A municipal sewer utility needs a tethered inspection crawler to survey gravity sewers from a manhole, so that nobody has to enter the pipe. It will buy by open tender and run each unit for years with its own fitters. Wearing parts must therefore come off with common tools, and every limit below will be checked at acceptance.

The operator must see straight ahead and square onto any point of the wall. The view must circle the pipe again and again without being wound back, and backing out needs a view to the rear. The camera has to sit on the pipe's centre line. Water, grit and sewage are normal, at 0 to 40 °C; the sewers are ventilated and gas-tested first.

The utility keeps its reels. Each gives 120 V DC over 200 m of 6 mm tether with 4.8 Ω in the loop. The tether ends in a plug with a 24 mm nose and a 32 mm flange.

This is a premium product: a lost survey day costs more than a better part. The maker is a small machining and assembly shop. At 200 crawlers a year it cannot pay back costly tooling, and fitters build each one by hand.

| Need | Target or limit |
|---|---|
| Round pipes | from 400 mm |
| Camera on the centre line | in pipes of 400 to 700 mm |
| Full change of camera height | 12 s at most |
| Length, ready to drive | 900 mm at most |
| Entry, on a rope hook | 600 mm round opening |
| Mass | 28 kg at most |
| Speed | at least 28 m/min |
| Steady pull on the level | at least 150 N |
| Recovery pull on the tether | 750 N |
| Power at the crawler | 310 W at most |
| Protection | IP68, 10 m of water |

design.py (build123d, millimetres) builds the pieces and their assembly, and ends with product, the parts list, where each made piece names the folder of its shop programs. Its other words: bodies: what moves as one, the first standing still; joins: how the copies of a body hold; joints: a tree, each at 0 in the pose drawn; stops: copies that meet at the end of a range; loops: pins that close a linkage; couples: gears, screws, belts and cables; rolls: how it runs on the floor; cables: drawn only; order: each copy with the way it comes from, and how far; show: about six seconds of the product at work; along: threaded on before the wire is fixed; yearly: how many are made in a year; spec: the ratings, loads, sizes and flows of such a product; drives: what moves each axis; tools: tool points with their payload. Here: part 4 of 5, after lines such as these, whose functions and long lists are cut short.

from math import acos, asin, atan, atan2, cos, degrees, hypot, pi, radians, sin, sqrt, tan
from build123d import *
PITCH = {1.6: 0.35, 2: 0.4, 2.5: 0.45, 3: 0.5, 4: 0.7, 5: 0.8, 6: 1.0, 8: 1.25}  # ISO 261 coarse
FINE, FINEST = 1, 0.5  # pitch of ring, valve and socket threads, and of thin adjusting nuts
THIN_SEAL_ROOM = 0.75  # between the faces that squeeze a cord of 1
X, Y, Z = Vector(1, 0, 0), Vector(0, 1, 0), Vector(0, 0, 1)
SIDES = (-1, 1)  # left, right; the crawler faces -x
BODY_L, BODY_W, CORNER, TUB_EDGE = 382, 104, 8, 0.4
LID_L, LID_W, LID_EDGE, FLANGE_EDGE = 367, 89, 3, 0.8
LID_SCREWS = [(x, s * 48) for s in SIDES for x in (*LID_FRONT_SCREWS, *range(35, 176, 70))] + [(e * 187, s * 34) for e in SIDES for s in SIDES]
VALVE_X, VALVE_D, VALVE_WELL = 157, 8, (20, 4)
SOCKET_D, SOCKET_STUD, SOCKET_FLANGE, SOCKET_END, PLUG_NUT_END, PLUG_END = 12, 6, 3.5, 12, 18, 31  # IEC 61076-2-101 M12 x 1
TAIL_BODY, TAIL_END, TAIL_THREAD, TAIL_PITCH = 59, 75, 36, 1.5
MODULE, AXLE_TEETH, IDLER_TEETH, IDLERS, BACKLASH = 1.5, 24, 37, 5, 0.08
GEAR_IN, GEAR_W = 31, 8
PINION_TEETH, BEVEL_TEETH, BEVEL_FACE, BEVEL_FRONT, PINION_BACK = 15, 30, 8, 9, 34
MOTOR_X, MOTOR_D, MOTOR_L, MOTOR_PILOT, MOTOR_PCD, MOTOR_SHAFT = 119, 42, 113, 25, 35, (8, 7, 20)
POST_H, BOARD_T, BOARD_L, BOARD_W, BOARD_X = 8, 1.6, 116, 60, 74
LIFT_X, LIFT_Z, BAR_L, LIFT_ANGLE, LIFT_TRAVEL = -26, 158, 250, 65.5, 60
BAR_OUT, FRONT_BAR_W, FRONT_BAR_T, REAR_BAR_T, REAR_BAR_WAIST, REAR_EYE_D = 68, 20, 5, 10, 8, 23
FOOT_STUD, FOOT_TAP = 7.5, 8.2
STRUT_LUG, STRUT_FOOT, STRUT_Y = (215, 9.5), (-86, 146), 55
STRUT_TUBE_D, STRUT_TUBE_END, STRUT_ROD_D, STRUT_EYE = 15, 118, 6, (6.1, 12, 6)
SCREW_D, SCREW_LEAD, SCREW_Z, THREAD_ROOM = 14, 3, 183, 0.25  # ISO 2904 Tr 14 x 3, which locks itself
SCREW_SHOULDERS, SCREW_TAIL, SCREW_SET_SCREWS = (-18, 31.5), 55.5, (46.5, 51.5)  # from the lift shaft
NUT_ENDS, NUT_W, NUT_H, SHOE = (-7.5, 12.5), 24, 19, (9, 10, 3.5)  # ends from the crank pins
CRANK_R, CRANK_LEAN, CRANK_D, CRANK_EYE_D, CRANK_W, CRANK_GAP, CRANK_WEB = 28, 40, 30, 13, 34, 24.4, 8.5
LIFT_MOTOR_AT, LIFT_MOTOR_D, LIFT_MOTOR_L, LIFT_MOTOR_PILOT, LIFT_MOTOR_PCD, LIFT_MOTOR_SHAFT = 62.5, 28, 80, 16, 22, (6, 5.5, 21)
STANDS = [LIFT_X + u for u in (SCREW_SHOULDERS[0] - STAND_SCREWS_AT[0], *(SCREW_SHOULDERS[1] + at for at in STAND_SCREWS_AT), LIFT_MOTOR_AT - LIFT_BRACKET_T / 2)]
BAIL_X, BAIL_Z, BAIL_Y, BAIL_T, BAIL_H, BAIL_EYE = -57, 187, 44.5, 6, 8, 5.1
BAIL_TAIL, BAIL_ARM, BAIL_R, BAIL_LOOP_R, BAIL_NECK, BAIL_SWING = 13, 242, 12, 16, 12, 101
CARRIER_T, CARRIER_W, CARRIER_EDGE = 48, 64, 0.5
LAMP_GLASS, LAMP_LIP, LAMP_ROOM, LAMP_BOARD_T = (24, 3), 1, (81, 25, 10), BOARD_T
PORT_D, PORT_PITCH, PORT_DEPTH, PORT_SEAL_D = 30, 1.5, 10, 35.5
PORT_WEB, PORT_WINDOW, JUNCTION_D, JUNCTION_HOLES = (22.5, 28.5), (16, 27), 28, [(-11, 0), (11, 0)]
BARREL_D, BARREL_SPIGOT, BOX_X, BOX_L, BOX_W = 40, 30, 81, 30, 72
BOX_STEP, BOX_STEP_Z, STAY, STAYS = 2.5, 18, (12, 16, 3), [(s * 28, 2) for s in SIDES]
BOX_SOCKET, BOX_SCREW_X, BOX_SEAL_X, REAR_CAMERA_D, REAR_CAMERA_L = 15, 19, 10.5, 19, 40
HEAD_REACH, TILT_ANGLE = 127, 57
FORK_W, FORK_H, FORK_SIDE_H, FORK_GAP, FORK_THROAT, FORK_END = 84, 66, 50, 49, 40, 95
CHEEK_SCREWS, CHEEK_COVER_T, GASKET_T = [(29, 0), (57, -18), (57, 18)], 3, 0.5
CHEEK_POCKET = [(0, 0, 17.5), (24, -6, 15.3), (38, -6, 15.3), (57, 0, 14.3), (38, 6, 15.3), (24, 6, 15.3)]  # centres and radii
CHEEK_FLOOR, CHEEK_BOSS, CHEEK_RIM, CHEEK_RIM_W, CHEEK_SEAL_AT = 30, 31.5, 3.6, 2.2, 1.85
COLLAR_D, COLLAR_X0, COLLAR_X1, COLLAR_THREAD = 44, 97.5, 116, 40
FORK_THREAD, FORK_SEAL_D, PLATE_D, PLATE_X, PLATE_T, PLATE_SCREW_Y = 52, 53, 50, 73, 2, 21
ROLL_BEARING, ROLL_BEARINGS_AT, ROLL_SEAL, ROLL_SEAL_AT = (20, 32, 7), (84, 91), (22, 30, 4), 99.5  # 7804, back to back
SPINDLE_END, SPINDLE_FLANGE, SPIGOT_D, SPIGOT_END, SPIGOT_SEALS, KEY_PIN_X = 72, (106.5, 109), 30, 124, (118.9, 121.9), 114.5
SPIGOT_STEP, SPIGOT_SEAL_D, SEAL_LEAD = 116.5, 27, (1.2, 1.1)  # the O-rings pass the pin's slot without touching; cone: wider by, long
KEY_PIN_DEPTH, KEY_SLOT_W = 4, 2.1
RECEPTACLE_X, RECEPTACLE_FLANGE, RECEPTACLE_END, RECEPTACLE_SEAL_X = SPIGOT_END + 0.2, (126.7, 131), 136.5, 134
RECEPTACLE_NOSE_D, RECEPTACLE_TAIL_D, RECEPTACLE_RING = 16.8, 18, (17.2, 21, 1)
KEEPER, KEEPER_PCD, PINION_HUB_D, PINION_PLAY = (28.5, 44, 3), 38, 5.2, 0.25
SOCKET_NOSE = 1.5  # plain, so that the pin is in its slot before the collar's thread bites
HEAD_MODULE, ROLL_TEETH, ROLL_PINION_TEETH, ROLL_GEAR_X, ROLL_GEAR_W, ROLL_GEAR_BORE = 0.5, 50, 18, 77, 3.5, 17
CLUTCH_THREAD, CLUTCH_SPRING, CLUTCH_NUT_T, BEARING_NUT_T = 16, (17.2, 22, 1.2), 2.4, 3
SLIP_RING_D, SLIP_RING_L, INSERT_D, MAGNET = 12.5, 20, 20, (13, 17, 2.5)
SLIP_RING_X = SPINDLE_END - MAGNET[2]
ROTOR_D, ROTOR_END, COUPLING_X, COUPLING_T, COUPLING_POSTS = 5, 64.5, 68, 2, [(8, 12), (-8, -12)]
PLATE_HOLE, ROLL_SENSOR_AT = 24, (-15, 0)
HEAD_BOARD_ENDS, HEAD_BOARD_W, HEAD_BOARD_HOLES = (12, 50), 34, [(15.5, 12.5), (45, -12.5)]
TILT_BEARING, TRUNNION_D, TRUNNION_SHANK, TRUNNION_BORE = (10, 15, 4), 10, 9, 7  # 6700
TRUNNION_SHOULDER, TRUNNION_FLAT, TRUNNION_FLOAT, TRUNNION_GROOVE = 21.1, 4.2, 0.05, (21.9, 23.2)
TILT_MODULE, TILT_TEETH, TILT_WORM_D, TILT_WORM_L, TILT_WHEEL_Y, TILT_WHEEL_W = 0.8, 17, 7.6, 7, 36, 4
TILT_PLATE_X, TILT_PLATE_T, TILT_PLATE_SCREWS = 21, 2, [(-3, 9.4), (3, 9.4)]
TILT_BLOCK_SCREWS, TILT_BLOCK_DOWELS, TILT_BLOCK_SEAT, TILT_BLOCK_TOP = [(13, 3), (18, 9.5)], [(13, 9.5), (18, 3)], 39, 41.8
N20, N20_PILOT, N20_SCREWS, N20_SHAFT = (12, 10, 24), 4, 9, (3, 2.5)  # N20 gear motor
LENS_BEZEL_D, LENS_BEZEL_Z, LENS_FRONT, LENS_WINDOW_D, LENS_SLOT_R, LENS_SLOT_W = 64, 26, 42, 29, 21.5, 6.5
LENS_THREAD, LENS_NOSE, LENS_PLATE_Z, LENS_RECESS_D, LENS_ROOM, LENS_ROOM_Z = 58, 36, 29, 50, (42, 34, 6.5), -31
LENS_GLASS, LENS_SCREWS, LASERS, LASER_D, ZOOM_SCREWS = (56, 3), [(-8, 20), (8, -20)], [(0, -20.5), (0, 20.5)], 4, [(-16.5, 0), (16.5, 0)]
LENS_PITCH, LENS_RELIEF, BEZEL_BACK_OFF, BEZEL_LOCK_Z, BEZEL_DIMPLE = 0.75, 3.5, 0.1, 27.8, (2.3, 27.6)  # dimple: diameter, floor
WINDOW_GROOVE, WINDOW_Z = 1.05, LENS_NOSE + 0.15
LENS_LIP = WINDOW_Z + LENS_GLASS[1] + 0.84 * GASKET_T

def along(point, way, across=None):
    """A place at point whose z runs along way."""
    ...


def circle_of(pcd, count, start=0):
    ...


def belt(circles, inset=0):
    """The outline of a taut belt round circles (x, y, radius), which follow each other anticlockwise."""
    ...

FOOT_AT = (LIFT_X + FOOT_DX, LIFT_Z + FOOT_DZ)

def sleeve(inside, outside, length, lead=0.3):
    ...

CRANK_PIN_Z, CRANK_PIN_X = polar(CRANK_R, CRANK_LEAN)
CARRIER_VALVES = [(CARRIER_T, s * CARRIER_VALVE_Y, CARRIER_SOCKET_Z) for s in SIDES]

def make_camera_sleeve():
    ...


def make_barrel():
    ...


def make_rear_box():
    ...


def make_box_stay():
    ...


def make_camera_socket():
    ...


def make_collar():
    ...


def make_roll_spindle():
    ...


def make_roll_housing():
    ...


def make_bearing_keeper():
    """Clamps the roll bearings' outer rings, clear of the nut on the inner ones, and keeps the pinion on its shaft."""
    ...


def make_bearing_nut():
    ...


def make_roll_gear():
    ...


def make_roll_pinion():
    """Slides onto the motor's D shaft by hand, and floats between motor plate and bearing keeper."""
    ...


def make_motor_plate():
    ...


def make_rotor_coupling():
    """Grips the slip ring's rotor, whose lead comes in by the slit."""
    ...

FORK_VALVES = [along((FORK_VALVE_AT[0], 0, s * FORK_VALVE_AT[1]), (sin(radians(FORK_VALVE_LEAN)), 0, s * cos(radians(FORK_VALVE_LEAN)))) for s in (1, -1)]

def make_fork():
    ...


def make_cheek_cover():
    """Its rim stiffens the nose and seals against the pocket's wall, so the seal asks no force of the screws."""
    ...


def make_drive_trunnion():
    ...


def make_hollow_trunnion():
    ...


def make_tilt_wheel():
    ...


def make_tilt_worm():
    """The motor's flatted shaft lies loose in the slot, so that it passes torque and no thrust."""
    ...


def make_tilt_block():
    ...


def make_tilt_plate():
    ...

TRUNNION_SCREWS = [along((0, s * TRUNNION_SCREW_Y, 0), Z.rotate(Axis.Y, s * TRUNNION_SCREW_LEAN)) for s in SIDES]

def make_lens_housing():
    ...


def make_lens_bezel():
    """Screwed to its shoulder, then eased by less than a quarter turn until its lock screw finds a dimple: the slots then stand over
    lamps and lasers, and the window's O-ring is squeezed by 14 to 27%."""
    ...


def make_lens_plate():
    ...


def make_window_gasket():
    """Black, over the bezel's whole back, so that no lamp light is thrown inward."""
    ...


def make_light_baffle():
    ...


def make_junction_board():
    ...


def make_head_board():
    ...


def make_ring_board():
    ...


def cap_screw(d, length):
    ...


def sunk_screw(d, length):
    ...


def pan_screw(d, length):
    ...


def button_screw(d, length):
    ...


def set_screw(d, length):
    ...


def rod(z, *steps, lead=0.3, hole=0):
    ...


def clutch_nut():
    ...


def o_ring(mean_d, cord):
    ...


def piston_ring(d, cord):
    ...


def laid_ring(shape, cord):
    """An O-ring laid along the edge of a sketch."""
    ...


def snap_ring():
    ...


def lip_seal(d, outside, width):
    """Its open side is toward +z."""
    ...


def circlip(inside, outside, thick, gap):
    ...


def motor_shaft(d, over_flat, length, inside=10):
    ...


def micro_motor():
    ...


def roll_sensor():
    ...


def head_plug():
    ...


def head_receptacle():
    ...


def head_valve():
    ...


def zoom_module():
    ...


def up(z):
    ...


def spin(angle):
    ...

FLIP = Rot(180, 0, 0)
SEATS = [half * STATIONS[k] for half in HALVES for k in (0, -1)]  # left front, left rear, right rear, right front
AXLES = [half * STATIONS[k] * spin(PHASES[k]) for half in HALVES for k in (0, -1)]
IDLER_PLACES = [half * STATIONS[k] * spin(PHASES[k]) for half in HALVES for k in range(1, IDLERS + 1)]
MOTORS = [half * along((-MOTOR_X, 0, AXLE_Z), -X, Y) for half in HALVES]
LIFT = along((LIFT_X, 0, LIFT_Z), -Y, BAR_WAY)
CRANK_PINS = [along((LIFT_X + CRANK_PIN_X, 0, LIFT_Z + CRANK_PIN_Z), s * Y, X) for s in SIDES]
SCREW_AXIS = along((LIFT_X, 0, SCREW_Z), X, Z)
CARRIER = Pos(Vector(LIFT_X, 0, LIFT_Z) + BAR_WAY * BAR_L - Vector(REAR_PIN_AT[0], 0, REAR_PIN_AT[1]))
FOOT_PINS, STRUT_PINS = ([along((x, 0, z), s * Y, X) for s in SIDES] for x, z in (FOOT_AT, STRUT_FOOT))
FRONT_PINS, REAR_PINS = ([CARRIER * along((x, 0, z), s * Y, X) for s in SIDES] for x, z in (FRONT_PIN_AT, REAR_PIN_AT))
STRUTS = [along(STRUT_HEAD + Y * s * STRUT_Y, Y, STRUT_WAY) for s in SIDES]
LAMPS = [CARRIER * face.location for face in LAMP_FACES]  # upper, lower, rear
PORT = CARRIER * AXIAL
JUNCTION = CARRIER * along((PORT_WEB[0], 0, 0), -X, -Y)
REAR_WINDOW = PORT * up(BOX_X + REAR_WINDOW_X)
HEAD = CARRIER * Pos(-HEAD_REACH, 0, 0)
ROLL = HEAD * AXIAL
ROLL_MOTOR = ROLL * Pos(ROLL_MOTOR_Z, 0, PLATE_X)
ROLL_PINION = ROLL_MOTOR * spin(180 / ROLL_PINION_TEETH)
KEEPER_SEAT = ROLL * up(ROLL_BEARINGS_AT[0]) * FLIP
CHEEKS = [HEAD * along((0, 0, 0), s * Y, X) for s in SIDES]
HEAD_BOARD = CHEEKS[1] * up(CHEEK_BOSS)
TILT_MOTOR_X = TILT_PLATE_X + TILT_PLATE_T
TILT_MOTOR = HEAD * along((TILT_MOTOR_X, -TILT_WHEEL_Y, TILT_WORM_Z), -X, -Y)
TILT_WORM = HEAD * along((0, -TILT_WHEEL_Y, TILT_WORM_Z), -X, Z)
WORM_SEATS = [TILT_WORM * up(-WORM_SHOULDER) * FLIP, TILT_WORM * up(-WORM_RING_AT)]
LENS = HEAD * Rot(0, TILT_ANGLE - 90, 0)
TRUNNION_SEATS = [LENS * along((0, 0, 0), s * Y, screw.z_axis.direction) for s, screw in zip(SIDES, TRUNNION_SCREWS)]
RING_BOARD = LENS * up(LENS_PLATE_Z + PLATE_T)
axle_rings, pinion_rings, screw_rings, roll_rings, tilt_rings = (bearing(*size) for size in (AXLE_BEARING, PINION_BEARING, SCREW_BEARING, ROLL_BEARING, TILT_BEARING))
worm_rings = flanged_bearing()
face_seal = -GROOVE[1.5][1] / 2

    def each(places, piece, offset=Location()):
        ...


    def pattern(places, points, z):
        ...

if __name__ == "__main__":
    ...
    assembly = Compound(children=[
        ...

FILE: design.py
        *each([PORT * up(-face_seal), PORT * up(CARRIER_T + face_seal)], o_ring(PORT_SEAL_D, 1.5)),  # Port seal
        JUNCTION * make_junction_board(),  # Junction board-1
        *each(pattern([JUNCTION], JUNCTION_HOLES, BOARD_T), pan_screw(3, 6)),  # Junction screw
        PORT * make_barrel(),  # Barrel-1
        PORT * up(BOX_X + BOX_SEAL_X) * piston_ring(BARREL_SPIGOT, 1.5),  # Barrel seal-1
        CARRIER * along(CARRIER_VALVES[1], X) * head_valve(),  # Carrier fill valve-1
        CARRIER * along(CARRIER_VALVES[0], X) * rod(-4, (5, 0), (10, 5), lead=0.6),  # Carrier relief valve-1
        CARRIER * Pos(BOX_X, 0, 0) * make_rear_box(),  # Rear box-1
        *each([CARRIER * Pos(0, y, z) for y, z in STAYS], make_box_stay()),  # Box stay
        *each([CARRIER * along((BOX_X + BOX_SCREW_X, y, z), X) for y, z in STAYS], cap_screw(4, 60)),  # Box screw
        REAR_WINDOW * up(-0.5 - REAR_CAMERA_L) * rod(0, (REAR_CAMERA_D, REAR_CAMERA_L)),  # Rear camera-1
        REAR_WINDOW * FLIP * make_camera_sleeve(),  # Camera sleeve-1
        REAR_WINDOW * rod(0, LAMP_GLASS),  # Rear window-1
        ROLL * make_camera_socket(),  # Camera socket-1
        ROLL * head_receptacle(),  # Head receptacle-1
        ROLL * up(RECEPTACLE_SEAL_X) * piston_ring(RECEPTACLE_TAIL_D, 1.5),  # Receptacle seal-1
        ROLL * up(RECEPTACLE_FLANGE[0]) * FLIP * circlip(*RECEPTACLE_RING, 3),  # Receptacle ring-1

        ROLL * make_collar(),  # Collar-1
        ROLL * make_roll_spindle(),  # Roll spindle-1
        *each([ROLL * up(z) for z in SPIGOT_SEALS], piston_ring(SPIGOT_SEAL_D, 1.5)),  # Spigot seal
        ROLL * along((SPIGOT_D / 2 - KEY_PIN_DEPTH, 0, KEY_PIN_X), X) * rod(0, (2, 6), lead=0.2),  # Key pin-1
        ROLL * head_plug(),  # Head plug-1
        ROLL * up(ROLL_GEAR_X) * make_roll_gear(),  # Roll gear-1
        ROLL * up(ROLL_GEAR_X) * FLIP * sleeve(*CLUTCH_SPRING, 0),  # Roll clutch spring-1
        ROLL * up(ROLL_GEAR_X - CLUTCH_SPRING[2]) * clutch_nut(),  # Roll clutch nut-1
        ROLL * up(ROLL_BEARINGS_AT[0]) * make_bearing_nut(),  # Bearing nut-1
        ROLL * up(SLIP_RING_X) * sleeve(*MAGNET, 0),  # Roll magnet-1
        ROLL * up(SLIP_RING_X) * rod(0, (SLIP_RING_D - 0.1, SLIP_RING_L), hole=5.1),  # Slip ring-1
        ROLL * rod(ROTOR_END, (ROTOR_D, SLIP_RING_X + SLIP_RING_L), lead=0.8),  # Slip ring rotor-1
        *each([ROLL * up(z) for z in ROLL_BEARINGS_AT], roll_rings[0]),  # Roll bearing inner
        *each([ROLL * up(z) for z in ROLL_BEARINGS_AT], roll_rings[1]),  # Roll bearing outer
        ROLL * make_roll_housing(),  # Roll housing-1
        KEEPER_SEAT * make_bearing_keeper(),  # Bearing keeper-1
        *each(pattern([KEEPER_SEAT], circle_of(KEEPER_PCD, 4, 45), KEEPER[2]), sunk_screw(2, 8)),  # Keeper screw
        ROLL * up(ROLL_SEAL_AT + ROLL_SEAL[2]) * FLIP * lip_seal(*ROLL_SEAL),  # Roll seal-1
        ROLL * up(FORK_END - 2) * piston_ring(FORK_SEAL_D, 1.5),  # Fork seal-1
        HEAD * make_fork(),  # Fork-1
        HEAD * FORK_VALVES[0] * head_valve(),  # Head fill valve-1
        HEAD * FORK_VALVES[1] * rod(-4, (5, 0), (10, 4), (7.5, 14), lead=0.6),  # Head relief valve-1
        ROLL * up(PLATE_X) * make_motor_plate(),  # Motor plate-1
        *each(pattern([ROLL], [(0, s * PLATE_SCREW_Y) for s in SIDES], PLATE_X + PLATE_T), pan_screw(3, 6)),  # Plate screw
        ROLL_MOTOR * micro_motor(),  # Roll motor-1
        ROLL_PINION * motor_shaft(*N20_SHAFT, 7.5, 4),  # Roll motor shaft-1
        *each(pattern([ROLL_MOTOR], [(0, s * N20_SCREWS / 2) for s in SIDES], PLATE_T), pan_screw(1.6, 4)),  # Roll motor screw
        ROLL_PINION * up(ROLL_GEAR_X - PLATE_X) * make_roll_pinion(),  # Roll pinion-1
        ROLL * Pos(*ROLL_SENSOR_AT, PLATE_X) * roll_sensor(),  # Roll sensor-1
        ROLL * Pos(*ROLL_SENSOR_AT, PLATE_X + PLATE_T) * pan_screw(2, 5),  # Roll sensor screw-1
        ROLL * up(COUPLING_X) * make_rotor_coupling(),  # Rotor coupling-1
        *each(pattern([ROLL], COUPLING_POSTS, COUPLING_X), sleeve(2.2, 4, PLATE_X - COUPLING_X, 0)),  # Coupling spacer
        *each(pattern([ROLL], COUPLING_POSTS, COUPLING_X - COUPLING_T), pan_screw(2, 10), FLIP),  # Coupling screw
        HEAD_BOARD * make_head_board(),  # Head board-1
        *each(pattern([HEAD_BOARD], HEAD_BOARD_HOLES, BOARD_T), pan_screw(2, 5)),  # Head board screw
        CHEEKS[0] * make_tilt_block(),  # Tilt block-1
        *each(pattern(CHEEKS[:1], TILT_BLOCK_DOWELS, CHEEK_FLOOR - 3), rod(0, (2, 6), lead=0.2)),  # Tilt dowel
        *each(pattern(CHEEKS[:1], TILT_BLOCK_SCREWS, TILT_BLOCK_SEAT), cap_screw(2, 12)),  # Tilt block screw
        TILT_MOTOR * make_tilt_plate(),  # Tilt plate-1
        *each(pattern([TILT_MOTOR], TILT_PLATE_SCREWS, 0), pan_screw(2, 6), FLIP),  # Tilt plate screw
        TILT_MOTOR * micro_motor(),  # Tilt motor-1
        *each(pattern([TILT_MOTOR], [(0, s * N20_SCREWS / 2) for s in SIDES], TILT_PLATE_T), pan_screw(1.6, 4)),  # Tilt motor screw
        TILT_WORM * up(-TILT_MOTOR_X) * motor_shaft(*N20_SHAFT, 6, 4),  # Tilt motor shaft-1
        TILT_WORM * make_tilt_worm(),  # Tilt worm-1
        *each(WORM_SEATS, worm_rings[0]),  # Worm bearing inner
        *each(WORM_SEATS, worm_rings[1]),  # Worm bearing outer
        WORM_SEATS[1] * up(-0.4) * snap_ring(),  # Worm snap ring-1
        *each(CHEEKS, tilt_rings[0], up(CHEEK_BOSS - TILT_BEARING[2])),  # Tilt bearing inner
        *each(CHEEKS, tilt_rings[1], up(CHEEK_BOSS - TILT_BEARING[2])),  # Tilt bearing outer
        *each(CHEEKS, o_ring(TRUNNION_D + 1.2, 1.5), up(CHEEK_BOSS - TILT_BEARING[2] - 1)),  # Trunnion seal
        TRUNNION_SEATS[0] * make_drive_trunnion(),  # Drive trunnion-1
        TRUNNION_SEATS[1] * make_hollow_trunnion(),  # Hollow trunnion-1
        *each(TRUNNION_SEATS, o_ring(TRUNNION_D + THIN_SEAL_ROOM, 1), up(sum(TRUNNION_GROOVE) / 2)),  # Shank seal
        *each([LENS * screw for screw in TRUNNION_SCREWS], set_screw(3, 6), up(TRUNNION_FLAT + 6)),  # Trunnion screw
        CHEEKS[0] * up(TILT_WHEEL_Y) * spin(-90) * make_tilt_wheel(),  # Tilt wheel-1
        CHEEKS[0] * up(TILT_WHEEL_Y + TILT_WHEEL_W / 2) * sleeve(4.2, 10, 0.5, 0),  # Clutch washer-1
        CHEEKS[0] * up(TILT_WHEEL_Y + TILT_WHEEL_W / 2 + 0.5) * button_screw(4, 6),  # Clutch screw-1
        CHEEKS[1] * up(CHEEK_BOSS) * rod(0, (21, 3), hole=14.1),  # Tilt sensor-1
        CHEEKS[1] * up(CHEEK_BOSS + 1) * rod(0, (14, 2), hole=TRUNNION_D),  # Tilt sensor rotor-1
        *each(CHEEKS, laid_ring(belt(CHEEK_POCKET, -face_seal), 1.5), up(FORK_W / 2 - CHEEK_SEAL_AT)),  # Cheek seal
        *each(pattern(CHEEKS, CHEEK_SCREWS[:1], (FORK_W - THIN_SEAL_ROOM) / 2), o_ring(4.5, 1)),  # Cheek screw seal
        *each(CHEEKS, make_cheek_cover(), up(FORK_W / 2)),  # Cheek cover
        *each(pattern(CHEEKS, CHEEK_SCREWS, FORK_W / 2 + CHEEK_COVER_T), sunk_screw(2.5, 8)),  # Cheek screw
        LENS * make_lens_housing(),  # Lens housing-1
        LENS * up(LENS_PLATE_Z) * zoom_module(),  # Zoom module-1
        LENS * up(LENS_PLATE_Z) * make_lens_plate(),  # Lens plate-1
        *each(pattern([RING_BOARD], ZOOM_SCREWS, 0), sunk_screw(2, 6)),  # Zoom screw
        RING_BOARD * make_ring_board(),  # Ring board-1
        RING_BOARD * up(BOARD_T) * make_light_baffle(),  # Light baffle-1
        *each(pattern([RING_BOARD], LENS_SCREWS, BOARD_T), pan_screw(2, 8)),  # Lens plate screw
        *each(pattern([LENS], LASERS, LENS_PLATE_Z - 7), rod(0, (LASER_D, 12))),  # Laser
        LENS * up((LENS_NOSE - WINDOW_GROOVE + WINDOW_Z) / 2) * o_ring(LENS_RECESS_D + 2.6, 1.5),  # Window seal-1
        LENS * up(WINDOW_Z) * rod(0, LENS_GLASS),  # Lens window-1
        LENS * up(LENS_LIP - GASKET_T) * make_window_gasket(),  # Window gasket-1
        LENS * make_lens_bezel(),  # Lens bezel-1
        LENS * along((0, BEZEL_DIMPLE[1] + 4, BEZEL_LOCK_Z), Y) * set_screw(2, 4),  # Bezel lock screw-1
    ])


# ================================================================ product
ALUMINIUM, STAINLESS, TURNED_STAINLESS, GEAR_STEEL, BRASS = "aluminium 6061-T6", "stainless steel 304", "stainless steel 303", "case-hardening steel 16MnCr5", "brass C360"
BLUE, LIGHT_BLUE, SILVER = (f"{colour} anodised aluminium" for colour in ("#1c6fb4", "#1f93cc", "#d8d9dc"))


def made(material, finish, *names):
    return {name: {"folder": name.lower().replace(" ", "_"), "material": material, "finish": finish} for name in names}


def standard(**kinds):
    return {name.replace("_", " "): {"bought": kind} | ({} if kind.startswith("ORING") else {"material": "stainless steel A2", "finish": "stainless steel"})
            for name, kind in kinds.items()}


def bought(what, material, finish, grams, *threads):
    return {"bought": what, "material": material, "finish": finish, "grams": grams} | ({"threads": list(threads)} if threads else {})


def thread(male, d, start, end, pitch=None):
    start, end = ((0, 0, p) if isinstance(p, (int, float)) else p for p in (start, end))
    return {"male": male, "d": d, "pitch": pitch or PITCH[d], "from": list(start), "to": list(end)}


def face_threads(points, d, depth):
    return [thread(False, d, (x, y, 0), (x, y, -depth)) for x, y in points]


def n(name, *numbers):
    return [f"{name}-{k}" for k in numbers]


def run(name, count, block=1):
    """The block-th run of count copies."""
    return n(name, *range((block - 1) * count + 1, block * count + 1))


def first(*names):
    return [f"{name}-1" for name in names]


def point(place, *local):
    return [round(v, 3) for v in (place * Pos(*(local or (0, 0, 0)))).position]


def way(place, *local):
    return [round(v, 5) for v in (place * Pos(*(local or (0, 0, 1)))).position - place.position]


DRIVE_MOTOR = "planetary gear motor 42 mm, 24 V, 75 W, 49:1, 120 rpm, 4.3 N m"
LIFT_MOTOR = "planetary gear motor 28 mm, 24 V, 10 W, 71:1, 55 rpm, 0.9 N m"
ROLL_GEAR_MOTOR = "12 mm spur gear motor with a 7.5 mm shaft, 12 V 1 W, 500:1, 30 rpm, 0.1 N m"
TILT_GEAR_MOTOR = "12 mm spur gear motor with a 6 mm shaft, 12 V 1 W, 150:1, 100 rpm, 0.05 N m"
GAS_SPRING = "stainless gas spring with eyes 6/15, stroke 60, length 210, 80 N"
SLIP_RING = "capsule slip ring 12.4 mm, 12 ways, 2 A"
LIFT_SENSOR = "hollow-shaft potentiometer 10k with two end switches, 12 mm bore with a keyway, servo mount"
TILT_SENSOR = "hollow-shaft potentiometer 10k, 10 mm bore"
LIFT_CABLE = "moulded M12 plug, 12 sockets, A-coded, 1.5 A, IP68, on the lift's PUR cordset"
BEARINGS = {"Pinion": ("double-row angular-contact ball bearing 3902, 15 x 28 x 10", 22),
            "Screw": ("angular-contact ball bearing 7900 A, 10 x 22 x 6, 30 degrees", 9),
            "Roll": ("angular-contact ball bearing 7804 A, 20 x 32 x 7, 30 degrees, paired back to back", 18),
            "Tilt": ("thin-section ball bearing 6700, 10 x 15 x 4", 1.8),
            "Worm": ("flanged ball bearing MF106, 6 x 10 x 3", 0.8)}

PIECES = {
    **made(ALUMINIUM, BLUE, "Tub", "Lid", "Lift cover", "Cable block", "Shaft cap", "Carrier", "Rear box"),
    **made(ALUMINIUM, LIGHT_BLUE, "Fork", "Roll housing", "Cheek cover", "Lens housing"),
    **made(ALUMINIUM, SILVER, "Wheel hub", "Motor bracket", "Screw block", "Thrust block", "Lift motor bracket", "Tilt block"),
    **made(TURNED_STAINLESS, "stainless steel", "Tail housing", "Bearing spacer", "Gear spacer", "Wheel spacer",
           "Foot pin", "Front pin", "Rear pin", "Strut pin", "Strut sleeve", "Left bail bracket", "Right bail bracket", "Lamp bezel", "Rear bezel", "Barrel", "Box stay",
           "Camera socket", "Roll spindle", "Drive trunnion", "Hollow trunnion", "Lens bezel", "Tilt worm", "Roll pinion", "Glass ring", "Camera sleeve"),
    **made("stainless steel 420", "stainless steel", "Drive axle", "Plain axle", "Lift shaft"),
    **made("steel C45", "blackened steel", "Idler pin", "Gear rail", "Lift crank", "Crank shoe", "Lift screw"),
    **made(STAINLESS, "stainless steel", "Left rear bar", "Right rear bar", "Front bar", "Bail", "Motor plate", "Lens plate", "Tilt plate", "Bearing keeper", "Gear guard"),
    **made(BRASS, "nickel-plated", "Cartridge", "Collar"),
    **made(BRASS, "#4a4a4e nickel-plated", "Tail nut"),
    **made(BRASS, "brass", "Roll gear", "Bearing nut"),
    **made(GEAR_STEEL, "steel", "Axle gear", "Idler gear"),
    **made("phosphor bronze", "bronze", "Lift nut", "Crank pin", "Tilt wheel"),
    **made("rubber NBR", "black rubber", "Tyre", "Window gasket", "Light baffle", "Rotor coupling"),
    **made("FR4", "green", "Drive board", "Control board", "Power board", "Junction board", "Head board"),
    **made("FR4", "white", "Lamp board"),
    **made("FR4", "black", "Ring board"),
    **standard(Lid_screw="ISO4762 M3x12", Cover_screw="ISO4762 M3x20", Block_screw="ISO4762 M3x16", Converter_screw="ISO4762 M3x20",
               Tail_screw="ISO4762 M4x16", Board_screw="ISO7045 M3x6", Rail_screw="ISO4762 M4x40", Bracket_screw="ISO4762 M4x40",
               Drive_motor_screw="ISO7380 M4x20", Earth_screw="ISO4762 M4x8", Cartridge_screw="ISO10642 M3x10", Gear_screw="ISO7380 M5x10",
               Wheel_screw="ISO4762 M8x12", Hub_screw="ISO4762 M4x12", Lift_set_screw="ISO4026 M3x3", Junction_screw="ISO7045 M3x6",
               Lift_motor_screw="ISO4762 M3x12", Cap_screw="ISO4762 M3x10", Pinch_screw="ISO4762 M3x14",
               Strut_screw="ISO4762 M4x16", Bail_bracket_screw="ISO4762 M3x12", Lamp_board_screw="ISO7045 M3x6", Bezel_screw="ISO4762 M3x35",
               Rear_bezel_screw="ISO4762 M3x8", Box_screw="ISO4762 M4x60", Plate_screw="ISO7045 M3x6", Roll_motor_screw="ISO7045 M1.6x4",
               Head_board_screw="ISO7045 M2x5", Clutch_screw="ISO7380 M4x6", Cheek_screw="ISO10642 M2.5x8", Zoom_screw="ISO10642 M2x6",
               Roll_sensor_screw="ISO7045 M2x5", Coupling_screw="ISO7045 M2x10", Tilt_block_screw="ISO4762 M2x12", Tilt_plate_screw="ISO7045 M2x6",
               Tilt_motor_screw="ISO7045 M1.6x4", Lens_plate_screw="ISO7045 M2x8", Lid_dowel="ISO2338 3x8", Floor_dowel="ISO2338 4x12",
               Key_pin="ISO2338 2x6", Stand_dowel="ISO2338 3x8", Tilt_dowel="ISO2338 2x6", Pivot_clip="DIN6799 6", Strut_clip="DIN6799 4",
               Block_seal="ORING 22x1.5", Tail_seal="ORING 24.5x2", Cartridge_seal="ORING 36.5x2", Cap_seal="ORING 15.5x1.5", Port_seal="ORING 34x1.5",
               Barrel_seal="ORING 27.5x1.5", Spigot_seal="ORING 24.5x1.5", Receptacle_seal="ORING 15.5x1.5", Shank_seal="ORING 9.5x1",
               Keeper_screw="ISO10642 M2x8", Trunnion_screw="ISO4026 M3x6", Sensor_screw="ISO4026 M4x8", Bezel_lock_screw="ISO4026 M2x4",
               Fork_seal="ORING 50.5x1.5", Trunnion_seal="ORING 9.7x1.5", Window_seal="ORING 51x1.5",
               Gas_seal="ORING 12x1.3", Plug_seal="ORING 21.5x1.5", Glass_seal="ORING 21x1.5", Cheek_screw_seal="ORING 3.5x1"),
    # Tightened to 1.6 N m, they hold both screw blocks down under a blow on the head from either side
    "Stand screw": {"bought": "ISO4762 M3x20", "material": "alloy steel, class 12.9", "finish": "blackened steel"},
    **{f"Axle bearing {ring}": {"bought": "BEARING 6002"} for ring in ("inner", "outer")},
    **{f"{use} bearing {ring}": bought(what, "bearing steel", "steel", grams / 2) for use, (what, grams) in BEARINGS.items() for ring in ("inner", "outer")},
    "Lid seal": bought("O-ring 280 x 2, NBR", "rubber NBR", "black rubber", 3.4),
    "Cover seal": bought("O-ring 145 x 2, NBR", "rubber NBR", "black rubber", 1.8),
    "Lamp seal": bought("O-ring 63 x 1.5, NBR", "rubber NBR", "black rubber", 0.5),
    "Cheek seal": bought("O-ring 66 x 1.5, NBR", "rubber NBR", "black rubber", 0.5),
    "Screw seal": bought("bonded seal washer M3, 3.05 x 5.7 x 1, with an NBR lip", "stainless steel", "stainless steel", 0.1),
    "Axle seal": bought("rotary shaft seal for pressure 17 x 30 x 6, type BABSL with a dust lip, nbr, 10 bar", "rubber", "black rubber", 7),
    "Shaft seal": bought("rotary shaft seal 12 x 18 x 4, nbr", "rubber", "black rubber", 1.2),
    "Roll seal": bought("rotary shaft seal 22 x 30 x 4 with a wiper lip, fkm, 3 bar", "rubber FKM", "black rubber", 2.6),
    "Cable socket": bought("M12 panel socket, 12 pins, A-coded, 1.5 A, IP68, potted, with its seal and three plugged leads", "brass", "nickel-plated", 14,
                           thread(True, SOCKET_D, 0, -SOCKET_STUD, FINE), thread(True, SOCKET_D, SOCKET_FLANGE, SOCKET_END, FINE)),
    "Cable plug": bought(LIFT_CABLE, "brass", "nickel-plated", 9, thread(False, SOCKET_D, SOCKET_FLANGE + 1, SOCKET_END, FINE)),
    "Plug boot": bought(LIFT_CABLE, "plastic", "black plastic", 2),
    "Body fill valve": bought("Schrader fill valve M8 x 1 with seal and cap", "brass", "nickel-plated", 13, thread(True, VALVE_D, 0, -8, FINE)),
    "Body relief valve": bought("pressure relief valve M8 x 1 with seal, 2 bar", "stainless steel", "stainless steel", 7, thread(True, VALVE_D, 0, -5.5, FINE)),
    **{f"{room} fill valve": bought("Schrader fill valve M5 with seal and anodised cap", "aluminium", LIGHT_BLUE, 2.5, thread(True, 5, 0, -4)) for room in ("Head", "Carrier")},
    "Carrier relief valve": bought("flat pressure relief valve M5 with seal, 2 bar", "stainless steel", "stainless steel", 3.5, thread(True, 5, 0, -4)),
    "Head relief valve": bought("pressure relief valve M5 with seal, 2 bar", "stainless steel", "stainless steel", 5, thread(True, 5, 0, -4)),
    "Converter": bought("isolated DC-DC converter, half brick, 43 to 160 V in (200 V surge), 24 V 300 W out", "aluminium and plastic", "black plastic", 110),
    "Earth terminal": bought("earthing ring terminal M4 with teeth, 1.5 mm2", "copper", "nickel-plated", 0.8),
    "Earth washer": bought("toothed lock washer DIN 6798 A 4.3", "stainless spring steel", "stainless steel", 0.14),
    "Tether socket": bought("circular connector insert 24 mm, 10 pins, earth first and pilot last, keyed, 250 V 10 A, IP68, potted", "plastic", "black plastic", 12),
    "Tether plug": bought("circular connector plug 24 mm, 10 shrouded sockets, keyed, 250 V 10 A, IP68, potted on the tether", "stainless steel", "stainless steel", 110),
    **{name: bought("hexagon standoff M3 x 8, male-female", "brass", "nickel-plated", 1.7, thread(True, 3, 0, -5), thread(False, 3, POST_H, POST_H - 6))
       for name in ("Board post", "Lamp post")},
    "Idler bush": bought("sintered bronze bush 10 x 14 x 9", "sintered bronze", "bronze", 4.5),
    "Shaft bush": bought("wrapped bush 12 x 14 x 8, PTFE lined", "bronze", "bronze", 2.4),
    "Front bush": bought("wrapped bush 8 x 10 x 5, PTFE lined", "bronze", "bronze", 1),
    "Rear bush": bought("wrapped bush 8 x 10 x 10, PTFE lined", "bronze", "bronze", 2),
    "Drive motor": bought(DRIVE_MOTOR, "steel", "zinc steel", 780, *face_threads(circle_of(MOTOR_PCD, 4, 45), 4, 9)),
    "Drive motor shaft": bought(DRIVE_MOTOR, "steel", "steel", 11),
    "Bevel pinion": bought("stock bevel gear, module 1.5, 15 teeth, hardened, with a D bore and a ground hub", "hardened steel", "blackened steel", 24),
    "Bevel wheel": bought("stock bevel gear, module 1.5, 30 teeth, hardened", "hardened steel", "blackened steel", 90),
    "Bearing circlip": bought("bore circlip DIN 472 32 x 1.2", "spring steel", "blackened steel", 2.4) | {"flexible": True},
    "Seal circlip": bought("bore circlip DIN 472 30 x 1.2, stainless", "stainless spring steel", "stainless steel", 2.1) | {"flexible": True},
    "Worm snap ring": bought("round wire snap ring DIN 7993 A6, on a shaft 6, wire 0.8", "spring steel", "steel", 0.07) | {"flexible": True},
    "Screw shim": bought("shim ring DIN 988 16 x 22 x 0.5, chosen to take up the end play", "steel", "steel", 0.7),
    "Roll clutch nut": bought("thin lock nut M16 x 0.5, 19 across flats", "brass", "nickel-plated", 2.8, thread(False, CLUTCH_THREAD, 0, -CLUTCH_NUT_T, FINEST)),
    "Roll clutch spring": bought("nested wave spring 17.2 x 22, 2.5 high when free, 170 N at 1.2", "spring steel", "steel", 1),
    "Long key": bought("parallel key DIN 6885 B 5 x 5 x 29.5, cut to length", "steel C45", "steel", 5.8),
    "Short key": bought("parallel key DIN 6885 B 5 x 5 x 7.5, cut to length", "steel C45", "steel", 1.5),
    "Wheel key": bought("parallel key DIN 6885 A 5 x 5 x 14", "stainless steel", "stainless steel", 2.5),
    "Lift key": bought("parallel key DIN 6885 A 4 x 4 x 36", "steel C45", "steel", 4.4),
    "Gear washer": bought("large washer M5 x 20", "stainless steel", "stainless steel", 3.4),
    "Wheel washer": bought("large washer ISO 7093 M8 x 24", "stainless steel", "stainless steel", 6.2),
    "Lift motor": bought(LIFT_MOTOR, "steel", "zinc steel", 200, *face_threads(circle_of(LIFT_MOTOR_PCD, 4, 45), 3, 7)),
    "Lift motor shaft": bought(LIFT_MOTOR, "steel", "steel", 6),
    "Lift sensor": bought(LIFT_SENSOR, "aluminium", "black anodised aluminium", 6),
    "Lift sensor rotor": bought(LIFT_SENSOR, "plastic", "white plastic", 1),
    "Gas spring tube": bought(GAS_SPRING, "stainless steel", "stainless steel", 65),
    "Gas spring rod": bought(GAS_SPRING, "stainless steel", "chrome", 30),
    "Bail pivot": bought("shoulder screw 5 x 10, M4", "stainless steel", "stainless steel", 3, thread(True, 4, 0, -4)),
    "Lamp lens": bought("LED collimator lens 20 mm, 45 degrees", "acrylic", "clear", 2),
    **{name: bought("toughened glass disc 24 x 3", "glass", "clear", 3.4) for name in ("Lamp glass", "Rear window")},
    "Lens window": bought("toughened glass disc 56 x 3, anti-fog", "glass", "clear", 18),
    "Rear camera": bought("monochrome 1/3 inch CCD bullet camera 19 x 40, 12 V 1.2 W, with a keyed header on its back", "aluminium", "black plastic", 22),
    "Head receptacle": bought("circular connector insert 20 mm, 10 sockets, keyed, gas-tight, with a keyed header on its back", "plastic", "black plastic", 6),
    "Receptacle ring": bought("spiral retaining ring without lugs for a bore of 20, DIN 472 groove 21 x 1.1", "stainless spring steel", "stainless steel", 0.8)
    | {"flexible": True},
    "Head plug": bought("circular connector insert 20 mm, 10 pins, keyed", "plastic", "black plastic", 6),
    "Roll magnet": bought("multipole encoder ring magnet 17 x 13 x 2.5, one long pole as index", "ferrite", "dark grey", 1.1),
    "Roll sensor": bought("Hall switch in a screw-on housing, with a plugged lead", "plastic", "black plastic", 0.6, *face_threads([(0, 0)], 2, 3.5)),
    "Slip ring": bought(SLIP_RING, "plastic", "black plastic", 5),
    "Slip ring rotor": bought(SLIP_RING, "plastic", "black plastic", 1.5),
    "Roll motor": bought(ROLL_GEAR_MOTOR, "steel", "zinc steel", 8.5, *face_threads([(0, s * N20_SCREWS / 2) for s in SIDES], 1.6, 2.6)),
    "Roll motor shaft": bought(ROLL_GEAR_MOTOR, "steel", "steel", 0.7),
    "Tilt motor": bought(TILT_GEAR_MOTOR, "steel", "zinc steel", 8.5, *face_threads([(0, s * N20_SCREWS / 2) for s in SIDES], 1.6, 2.6)),
    "Tilt motor shaft": bought(TILT_GEAR_MOTOR, "steel", "steel", 0.7),
    "Coupling spacer": bought(f"spacer sleeve 4 x 2.2 x {PLATE_X - COUPLING_X}", "nylon", "white plastic", 0.1),
    "Clutch washer": bought("disc spring 10 x 4.2 x 0.5", "spring steel", "blackened steel", 0.3),
    "Tilt sensor": bought(TILT_SENSOR, "plastic", "black plastic", 1.5),
    "Tilt sensor rotor": bought(TILT_SENSOR, "plastic", "white plastic", 0.3),
    "Zoom module": bought("CCD block camera, 530 lines, 10x optical zoom, 12 V 2.5 W", "plastic and glass", "black plastic", 95, *face_threads(ZOOM_SCREWS, 2, 5)),
    "Laser": bought("laser diode module 4 x 12, 650 nm, 1 mW", "brass", "brass", 0.8),
}
PIECES["Tail housing"]["threads"] = [thread(True, TAIL_THREAD, TAIL_BODY + 4, TAIL_END, TAIL_PITCH)]
PIECES["Tail nut"]["threads"] = [thread(False, TAIL_THREAD, TAIL_BODY + 5, TAIL_END, TAIL_PITCH)]
PIECES["Foot pin"]["threads"] = [thread(True, 6, BODY_W / 2 - FOOT_STUD, BODY_W / 2 - 1.5, 0.75)]
PIECES["Strut pin"]["threads"] = [thread(True, 6, LID_W / 2 - 9, LID_W / 2 - 2)]
PIECES["Lid"]["threads"] = [thread(False, 6, (x, s * wall, z), (x, s * (wall - depth), z), pitch)
                            for (x, z), wall, depth, pitch in ((FOOT_AT, BODY_W / 2, FOOT_TAP, 0.75), (STRUT_FOOT, LID_W / 2, 11, 1)) for s in SIDES]
PIECES["Carrier"]["threads"] = [thread(False, PORT_D, (x, 0, 0), (x + PORT_DEPTH + 2.5, 0, 0), PORT_PITCH) for x in (0, CARRIER_T - PORT_DEPTH - 2.5)]
PIECES["Barrel"]["threads"] = [thread(True, PORT_D, CARRIER_T - PORT_DEPTH, CARRIER_T - 3, PORT_PITCH)]
PIECES["Camera socket"]["threads"] = [thread(True, PORT_D, HEAD_REACH + 3, HEAD_REACH + PORT_DEPTH, PORT_PITCH),
                                      thread(True, COLLAR_THREAD, SPINDLE_FLANGE[1] + SOCKET_NOSE, COLLAR_X1 - 1.7, FINE)]
PIECES["Collar"]["threads"] = [thread(False, COLLAR_THREAD, SPINDLE_FLANGE[1], COLLAR_X1, FINE)]
PIECES["Roll spindle"]["threads"] = [thread(True, CLUTCH_THREAD, SPINDLE_END, ROLL_GEAR_X - 1.3, FINEST),
                                     thread(True, ROLL_BEARING[0], ROLL_GEAR_X + ROLL_GEAR_W, ROLL_BEARINGS_AT[0], FINEST)]
PIECES["Bearing nut"]["threads"] = [thread(False, ROLL_BEARING[0], -BEARING_NUT_T, 0, FINEST)]
PIECES["Roll housing"]["threads"] = [thread(True, FORK_THREAD, ROLL_BEARINGS_AT[0] - 2.7, FORK_END - 6.5, FINE)]
PIECES["Fork"]["threads"] = [thread(False, FORK_THREAD, (FORK_END - 14, 0, 0), (FORK_END - 5, 0, 0), FINE)]
PIECES["Lens housing"]["threads"] = [thread(True, LENS_THREAD, LENS_BEZEL_Z + LENS_RELIEF, LENS_NOSE, LENS_PITCH)]
PIECES["Lens bezel"]["threads"] = [thread(False, LENS_THREAD, LENS_BEZEL_Z + LENS_RELIEF, LENS_NOSE - 1, LENS_PITCH)]

# ---------------------------------------------------------------- what moves, and how it is held
WHEELS = ["left front wheel", "left rear wheel", "right rear wheel", "right front wheel"]
AXLE_NAMES = ["Drive axle-1", "Plain axle-1", "Drive axle-2", "Plain axle-2"]
GEAR_KEYS = ["Long key-1", "Short key-1", "Long key-2", "Short key-2"]
HANDS = ["left", "right"]
REAR_BAR_NAMES = first("Left rear bar", "Right rear bar")
BLOCK_NAMES = first("Screw block", "Thrust block")
TRUNNIONS = first("Drive trunnion", "Hollow trunnion")
BEZELS = ["Lamp bezel-1", "Lamp bezel-2", "Rear bezel-1"]

BODIES = {
    "body": first("Tub", "Lid"),
    "rear bars": REAR_BAR_NAMES + first("Lift shaft", "Lift key", "Lift crank", "Lift sensor rotor")
    + [copy for name in ("Crank pin", "Pinch screw", "Rear bush", "Strut sleeve", "Strut screw") for copy in run(name, 2)],
    "lift screw": first("Lift screw", "Lift motor shaft") + run("Lift set screw", 2) + run("Screw bearing inner", 2),
    "lift nut": ["Lift nut-1"],
    "carrier": first("Carrier", "Barrel", "Rear box", "Rear camera", "Rear window", "Camera sleeve", "Camera socket", "Head receptacle", "Collar",
                     "Roll spindle", "Key pin", "Head plug", "Bearing nut", "Roll gear", "Roll clutch spring", "Roll clutch nut", "Roll magnet", "Slip ring",
                     "Junction board", "Barrel seal", "Receptacle seal", "Receptacle ring", "Carrier fill valve", "Carrier relief valve")
    + BEZELS + ["Cable socket-2", "Cable plug-2", "Plug boot-2"] + n("Pivot clip", 3, 4, 5, 6)
    + [copy for name, count in (("Front pin", 2), ("Rear pin", 2), ("Lamp board", 3), ("Lamp board screw", 4), ("Lamp post", 2), ("Lamp lens", 9), ("Lamp glass", 9),
                                ("Glass seal", 10), ("Glass ring", 9), ("Lamp seal", 3), ("Bezel screw", 4), ("Rear bezel screw", 2), ("Port seal", 2),
                                ("Spigot seal", 2), ("Roll bearing inner", 2), ("Screw seal", 6), ("Junction screw", 2), ("Box stay", 2), ("Box screw", 2))
       for copy in run(name, count)],
    "fork": first("Fork", "Roll housing", "Roll seal", "Fork seal", "Head fill valve", "Head relief valve", "Motor plate", "Roll motor", "Roll sensor",
                  "Roll sensor screw", "Rotor coupling", "Head board", "Slip ring rotor", "Tilt block", "Tilt plate", "Tilt motor", "Tilt sensor")
    + ["Bearing keeper-1"] + run("Keeper screw", 4) + run("Cheek screw", 6)
    + [copy for name in ("Roll bearing outer", "Plate screw", "Roll motor screw", "Coupling spacer", "Coupling screw", "Head board screw", "Tilt bearing outer",
                         "Trunnion seal", "Tilt dowel", "Tilt block screw", "Tilt plate screw", "Tilt motor screw", "Worm bearing outer", "Cheek seal",
                         "Cheek screw seal", "Cheek cover") for copy in run(name, 2)],
    "roll pinion": first("Roll pinion", "Roll motor shaft"),
    "tilt worm": first("Tilt worm", "Tilt motor shaft", "Worm snap ring") + run("Worm bearing inner", 2),

    "camera": first("Lens housing", "Tilt wheel", "Clutch washer", "Clutch screw", "Tilt sensor rotor", "Zoom module", "Lens plate", "Ring board", "Window seal",
                    "Light baffle", "Lens window", "Window gasket", "Lens bezel", "Bezel lock screw") + TRUNNIONS
    + [copy for name in ("Tilt bearing inner", "Zoom screw", "Lens plate screw", "Laser", "Shank seal", "Trunnion screw") for copy in run(name, 2)],
    "bail": ["Bail-1"],
}


def hinge(name, on, moves, place, **more):
    return {"name": name, "type": "hinge", "on": on, "moves": moves, "at": point(place), "axis": way(place), **more}


def slide(name, on, at, axis, low, high):
    return {"name": name, "type": "slide", "on": on, "moves": name, "at": at, "axis": list(axis), "range": [low, high]}


def across(place, z=0):
    return along(point(place, 0, 0, z), Y)


def couple(follows, drive, ratio, *between):
    return {"follows": follows, "drive": drive, "ratio": ratio, "between": list(between)}


NUT_TRAVEL = [round(shoulder - end - CRANK_PIN_X, 2) for shoulder, end in zip(SCREW_SHOULDERS, NUT_ENDS)]
JOINTS = [
    hinge("lift", "body", "rear bars", across(LIFT), range=[-LIFT_TRAVEL, 0]),
    hinge("lift screw", "body", "lift screw", SCREW_AXIS),
    slide("lift nut", "body", point(SCREW_AXIS, 0, 0, CRANK_PIN_X), X, *NUT_TRAVEL),
    hinge("carrier", "rear bars", "carrier", across(REAR_PINS[0])),
    hinge("head roll", "carrier", "fork", ROLL * up(ROLL_BEARINGS_AT[1])),
    hinge("roll pinion", "fork", "roll pinion", ROLL_MOTOR),
    hinge("tilt", "fork", "camera", across(HEAD), range=[-90 - TILT_ANGLE, 90 - TILT_ANGLE]),
    hinge("tilt worm", "fork", "tilt worm", TILT_MOTOR),
    hinge("bail", "body", "bail", along((BAIL_X, 0, BAIL_Z), -Y), range=[0, BAIL_SWING], holds_by="hand"),
]
COUPLES = [
    couple("lift screw", "lift nut", -360 / SCREW_LEAD, "Lift screw-1", "Lift nut-1"),
    couple("roll pinion", "head roll", ROLL_TEETH / ROLL_PINION_TEETH, "Roll pinion-1", "Roll gear-1"),
    couple("tilt worm", "tilt", -TILT_TEETH, "Tilt worm-1", "Tilt wheel-1"),
]
LOOPS = []
# Screws, screwed pins and ring threads go in with thread locker, all but collar and tail nut; it is not listed as a join
JOINS = [[f"{a}-1", f"{b}-1", how] for a, b, how in (
    ("Tether socket", "Tail housing", "glue"), ("Lift key", "Lift shaft", "press"),
    ("Converter", "Power board", "solder"), ("Rear camera", "Camera sleeve", "glue"), ("Camera sleeve", "Rear box", "press"),
    ("Key pin", "Roll spindle", "press"), ("Head plug", "Roll spindle", "glue"), ("Roll magnet", "Roll spindle", "glue"),
    ("Slip ring", "Roll spindle", "glue"), ("Slip ring rotor", "Rotor coupling", "press"), ("Roll seal", "Roll housing", "press"),
    ("Tilt sensor", "Fork", "glue"), ("Tilt sensor rotor", "Hollow trunnion", "glue"),
    ("Window gasket", "Lens bezel", "glue"))]
JOINS += [[dowel, "Tub-1", "press"] for dowel in run("Lid dowel", 2) + run("Floor dowel", 8)]
JOINS += [[dowel, "Lid-1", "press"] for dowel in run("Stand dowel", 4)]
JOINS += [[laser, "Lens housing-1", "glue"] for laser in run("Laser", 2)]
for k, name in enumerate(BEZELS, 1):
    JOINS += [[ring, name, "press"] for ring in run("Glass ring", 3, k)] + [[lens, f"Lamp board-{k}", "glue"] for lens in run("Lamp lens", 3, k)]
for k, (wheel, name, gear_key) in enumerate(zip(WHEELS, AXLE_NAMES, GEAR_KEYS), 1):
    BODIES[wheel] = [f"{piece}-{k}" for piece in ("Tyre", "Wheel hub", "Wheel spacer", "Wheel key", "Wheel washer", "Wheel screw", "Bearing spacer", "Gear spacer",
                                                  "Axle gear", "Gear washer", "Gear screw")] + [name, gear_key] + run("Hub screw", 3, k) + run("Axle bearing inner", 2, k)
    JOINTS.append(hinge(wheel, "body", wheel, across(SEATS[k - 1], BODY_W / 2)))
    JOINS += [[copy, name, "press"] for copy in run("Axle bearing inner", 2, k) + [f"Wheel key-{k}"]] + [[f"Tyre-{k}", f"Wheel hub-{k}", "glue"]]
    JOINS += [[copy, f"Cartridge-{k}", "press"] for copy in run("Axle bearing outer", 2, k) + run("Axle seal", 2, k)]
for k, (hand, s) in enumerate(zip(HANDS, SIDES), 1):
    driven, motor = WHEELS[2 * k - 2], f"{hand} motor"
    BODIES[driven].append(f"Bevel wheel-{k}")
    BODIES[motor] = [f"Bevel pinion-{k}", f"Drive motor shaft-{k}", f"Pinion bearing inner-{k}"]
    JOINTS.append(hinge(motor, "body", motor, along(point(MOTORS[k - 1]), X)))
    COUPLES.append(couple(motor, driven, BEVEL_TEETH / PINION_TEETH, f"Bevel pinion-{k}", f"Bevel wheel-{k}"))
    train = [(driven, f"Axle gear-{2 * k - 1}", AXLE_TEETH)]
    for j in range((k - 1) * IDLERS + 1, k * IDLERS + 1):
        BODIES[f"idler {j}"] = [f"Idler gear-{j}", f"Idler bush-{j}"]
        JOINTS.append(hinge(f"idler {j}", "body", f"idler {j}", across(IDLER_PLACES[j - 1], GEAR_IN + GEAR_W / 2)))
        JOINS += [[f"Idler bush-{j}", f"Idler gear-{j}", "press"], [f"Idler pin-{j}", f"Gear rail-{k}", "press"]]
        train.append((f"idler {j}", f"Idler gear-{j}", IDLER_TEETH))
    train.append((WHEELS[2 * k - 1], f"Axle gear-{2 * k}", AXLE_TEETH))
    COUPLES += [couple(b[0], a[0], -a[2] / b[2], b[1], a[1]) for a, b in zip(train, train[1:])]

    bar, tube, piston, shoe = (f"{hand} {link}" for link in ("front bar", "spring tube", "spring rod", "shoe"))
    BODIES |= {bar: [f"Front bar-{k}"] + n("Front bush", k, k + 2), tube: [f"Gas spring tube-{k}"], piston: [f"Gas spring rod-{k}"], shoe: [f"Crank shoe-{k}"]}
    crank_pin = point(CRANK_PINS[k - 1], 0, 0, (NUT_W - SHOE[2]) / 2)
    JOINTS += [hinge(bar, "body", bar, across(FOOT_PINS[k - 1], BAR_OUT - FRONT_BAR_T / 2)), hinge(tube, "rear bars", tube, STRUTS[k - 1]),
               slide(piston, tube, point(STRUTS[k - 1], STRUT_TUBE_END, 0, 0), way(STRUTS[k - 1], 1, 0, 0), -57, 3),
               slide(shoe, "lift nut", crank_pin, Z, -1, round(CRANK_R - CRANK_PIN_Z, 1))]
    LOOPS += [{"between": [bar, "carrier"], "at": point(FRONT_PINS[k - 1], 0, 0, BAR_OUT - FRONT_BAR_T / 2), "axis": [0, 1, 0]},
              {"between": [piston, "body"], "at": point(STRUT_PINS[k - 1], 0, 0, STRUT_Y), "axis": [0, 1, 0]},
              {"between": [shoe, "rear bars"], "at": crank_pin, "axis": [0, 1, 0]}]
    JOINS += [[f"{a}-{k}", b, "press"] for a, b in (
        ("Front bush", f"Front bar-{k}"), ("Rear bush", REAR_BAR_NAMES[k - 1]), ("Front pin", "Carrier-1"), ("Rear pin", "Carrier-1"),
        ("Shaft bush", f"Shaft cap-{k}"), ("Shaft seal", f"Shaft cap-{k}"), ("Screw bearing inner", "Lift screw-1"), ("Crank pin", "Lift crank-1"),
        ("Pinion bearing inner", f"Bevel pinion-{k}"), ("Pinion bearing outer", f"Motor bracket-{k}"), ("Tilt dowel", "Fork-1"), ("Worm bearing outer", "Tilt block-1"),
        ("Long key", f"Drive axle-{k}"), ("Roll bearing inner", "Roll spindle-1"), ("Roll bearing outer", "Roll housing-1"), ("Tilt bearing outer", "Fork-1"))]
    JOINS += [[f"Front bush-{k + 2}", f"Front bar-{k}", "press"], [REAR_BAR_NAMES[k - 1], "Lift shaft-1", "clamp"]]


# ---------------------------------------------------------------- order of assembly
def put(source, travel, *items):
    """One step for each item, a copy or a list of copies, all from the same side."""
    return [{"put": item if isinstance(item, list) else [item], "from": list(source), "travel": travel} for item in items]


def moved(item, *path):
    return [{"put": item if isinstance(item, list) else [item], "path": [list(move) for move in path]}]


def group(name, base, steps):
    return [{"group": name, "steps": [{"put": base if isinstance(base, list) else [base]}] + steps}]


def rings(use, k):
    return [f"{use} bearing inner-{k}", f"{use} bearing outer-{k}"]


ORDER = [{"put": ["Tub-1"]}] + put(Z, 70, run("Floor dowel", 8) + run("Lid dowel", 2))
for k, s in enumerate(SIDES, 1):
    idlers = range((k - 1) * IDLERS + 1, k * IDLERS + 1)
    for j in idlers:
        ORDER += group(f"idler {j}", f"Idler gear-{j}", put(Y * s, 30, f"Idler bush-{j}", f"Idler pin-{j}"))
    ORDER += group(f"rail {k}", f"Gear rail-{k}", put(Y * s, 30, *[f"@idler {j}" for j in idlers])) + put(Z, 80, f"@rail {k}", run("Rail screw", 4, k))
    ORDER += group(f"pinion {k}", f"Bevel pinion-{k}", put(-X * s, 20, rings("Pinion", k)))
    ORDER += group(f"motor {k}", f"Motor bracket-{k}", put(X * s, 30, f"@pinion {k}") + put(-X * s, 40, [f"Drive motor-{k}", f"Drive motor shaft-{k}"])
                   + put(X * s, 50, run("Drive motor screw", 4, k))) + put(Z, 80, f"@motor {k}", run("Bracket screw", 2, k))
    ORDER += moved(f"Bevel wheel-{k}", Y * s * 7, Z * 70)
for k in (1, 3, 2, 4):
    out, ends = Y * SIDES[k > 2], (f"Gear washer-{k}", f"Gear screw-{k}")
    ORDER += group(f"cartridge {k}", f"Cartridge-{k}",
                   put(-out, 50, rings("Axle", 2 * k), f"Bearing spacer-{k}", rings("Axle", 2 * k - 1), f"Bearing circlip-{k}", f"Cartridge seal-{k}")
                   + put(out, 110, AXLE_NAMES[k - 1], *run("Axle seal", 2, k), f"Seal circlip-{k}") + put(-out, 50, f"Gear spacer-{k}")
                   + put(way(AXLES[k - 1], 1, 0, 0), 40, [GEAR_KEYS[k - 1], f"Wheel key-{k}"]) + put(-out, 50, f"Axle gear-{k}", *ends[:2 * (k % 2 == 0)]))
    ORDER += put(out, 70, f"@cartridge {k}", run("Cartridge screw", 4, k)) + put(-out, 90, *ends[:2 * (k % 2)])
ORDER += group("tail", "Tail housing-1", put(X, 40, "Tether socket-1") + put(-X, 20, "Tail seal-1")) + put(X, 90, "@tail", run("Tail screw", 4))
ORDER += put(Z, 60, "Earth terminal-1", "Earth washer-1", "Earth screw-1", run("Board post", 8), first("Drive board", "Control board"), run("Gear guard", 2),
             run("Board screw", 8), "Lid seal-1")

for k, s in enumerate(SIDES, 1):
    ORDER += group(f"cap {k}", f"Shaft cap-{k}", put(Y * s, 30, f"Gas seal-{k}", f"Shaft bush-{k}", f"Shaft seal-{k}") + put(-Y * s, 20, f"Cap seal-{k}"))
    ORDER += group(f"screw block {k}", BLOCK_NAMES[k - 1], put(-X * s, 20, f"Screw shim-{k}"))
ORDER += group("lift motor", first("Lift motor", "Lift motor shaft"), put(-X, 40, "Lift motor bracket-1", run("Lift motor screw", 4)))
ORDER += group("lift drive", "Lift screw-1", [put(-X, 60, "Lift nut-1")[0] | {"lead": SCREW_LEAD, "at": point(SCREW_AXIS)}]
               + put(-X, 30, rings("Screw", 1), "@screw block 1") + put(X, 40, rings("Screw", 2), "@screw block 2", "@lift motor") + put(Z, 30, run("Lift set screw", 2)))
ORDER += group("crank", "Lift crank-1",
               [step for k, s in enumerate(SIDES, 1) for name in ("Crank pin", "Crank shoe") for step in moved(f"{name}-{k}", -Y * s * 6, Z * 20)])
ORDER += group("lift shaft", "Lift shaft-1", put(-Z, 20, "Lift key-1"))
ORDER += group("supply", "Power board-1", put(Z, 20, "Converter-1"))
ORDER += group("cable block", "Cable block-1", put(X, 20, "Cable socket-1") + put(-Z, 10, "Block seal-1"))
ORDER += group("lid", "Lid-1", moved(first("Lift sensor", "Lift sensor rotor"), Y * 16, Z * 40) + moved("@crank", Y * 2.7, Z * 50) + put(Y, 140, "@lift shaft")
               + [step for k, s in enumerate(SIDES, 1) for step in put(Y * s, 40, f"@cap {k}", run("Cap screw", 2, k), [f"Foot pin-{k}", f"Strut pin-{k}"])]
               + put(Z, 60, run("Stand dowel", 4), "@lift drive", run("Stand screw", 2 * len(STANDS)), "Cover seal-1", "Lift cover-1", run("Cover screw", 8), "@cable block",
                     "Body fill valve-1")
               + put(X, 20, "Body relief valve-1") + put(-Z, 60, "Sensor screw-1", run("Block screw", 2), "@supply", run("Converter screw", 4)))
ORDER += put(Z, 80, "@lid", run("Lid screw", len(LID_SCREWS)), first("Left bail bracket", "Right bail bracket"), run("Bail bracket screw", 4))
ORDER += put(Z, 60, "Bail-1") + put(-Y, 30, "Bail pivot-1") + put(Y, 30, "Bail pivot-2")

for k, name in enumerate(BEZELS, 1):
    ORDER += group(f"bezel {k}", name, put(way(LAMPS[k - 1], 0, 0, -1), 20, run("Glass seal", 3, k), run("Lamp glass", 3, k), run("Glass ring", 3, k)))
ORDER += group("rear box", "Rear box-1", put(-X, 50, "Glass seal-10", "Rear window-1", "Camera sleeve-1", "Rear camera-1"))
ORDER += group("receptacle", "Head receptacle-1", put(X, 20, "Receptacle seal-1"))
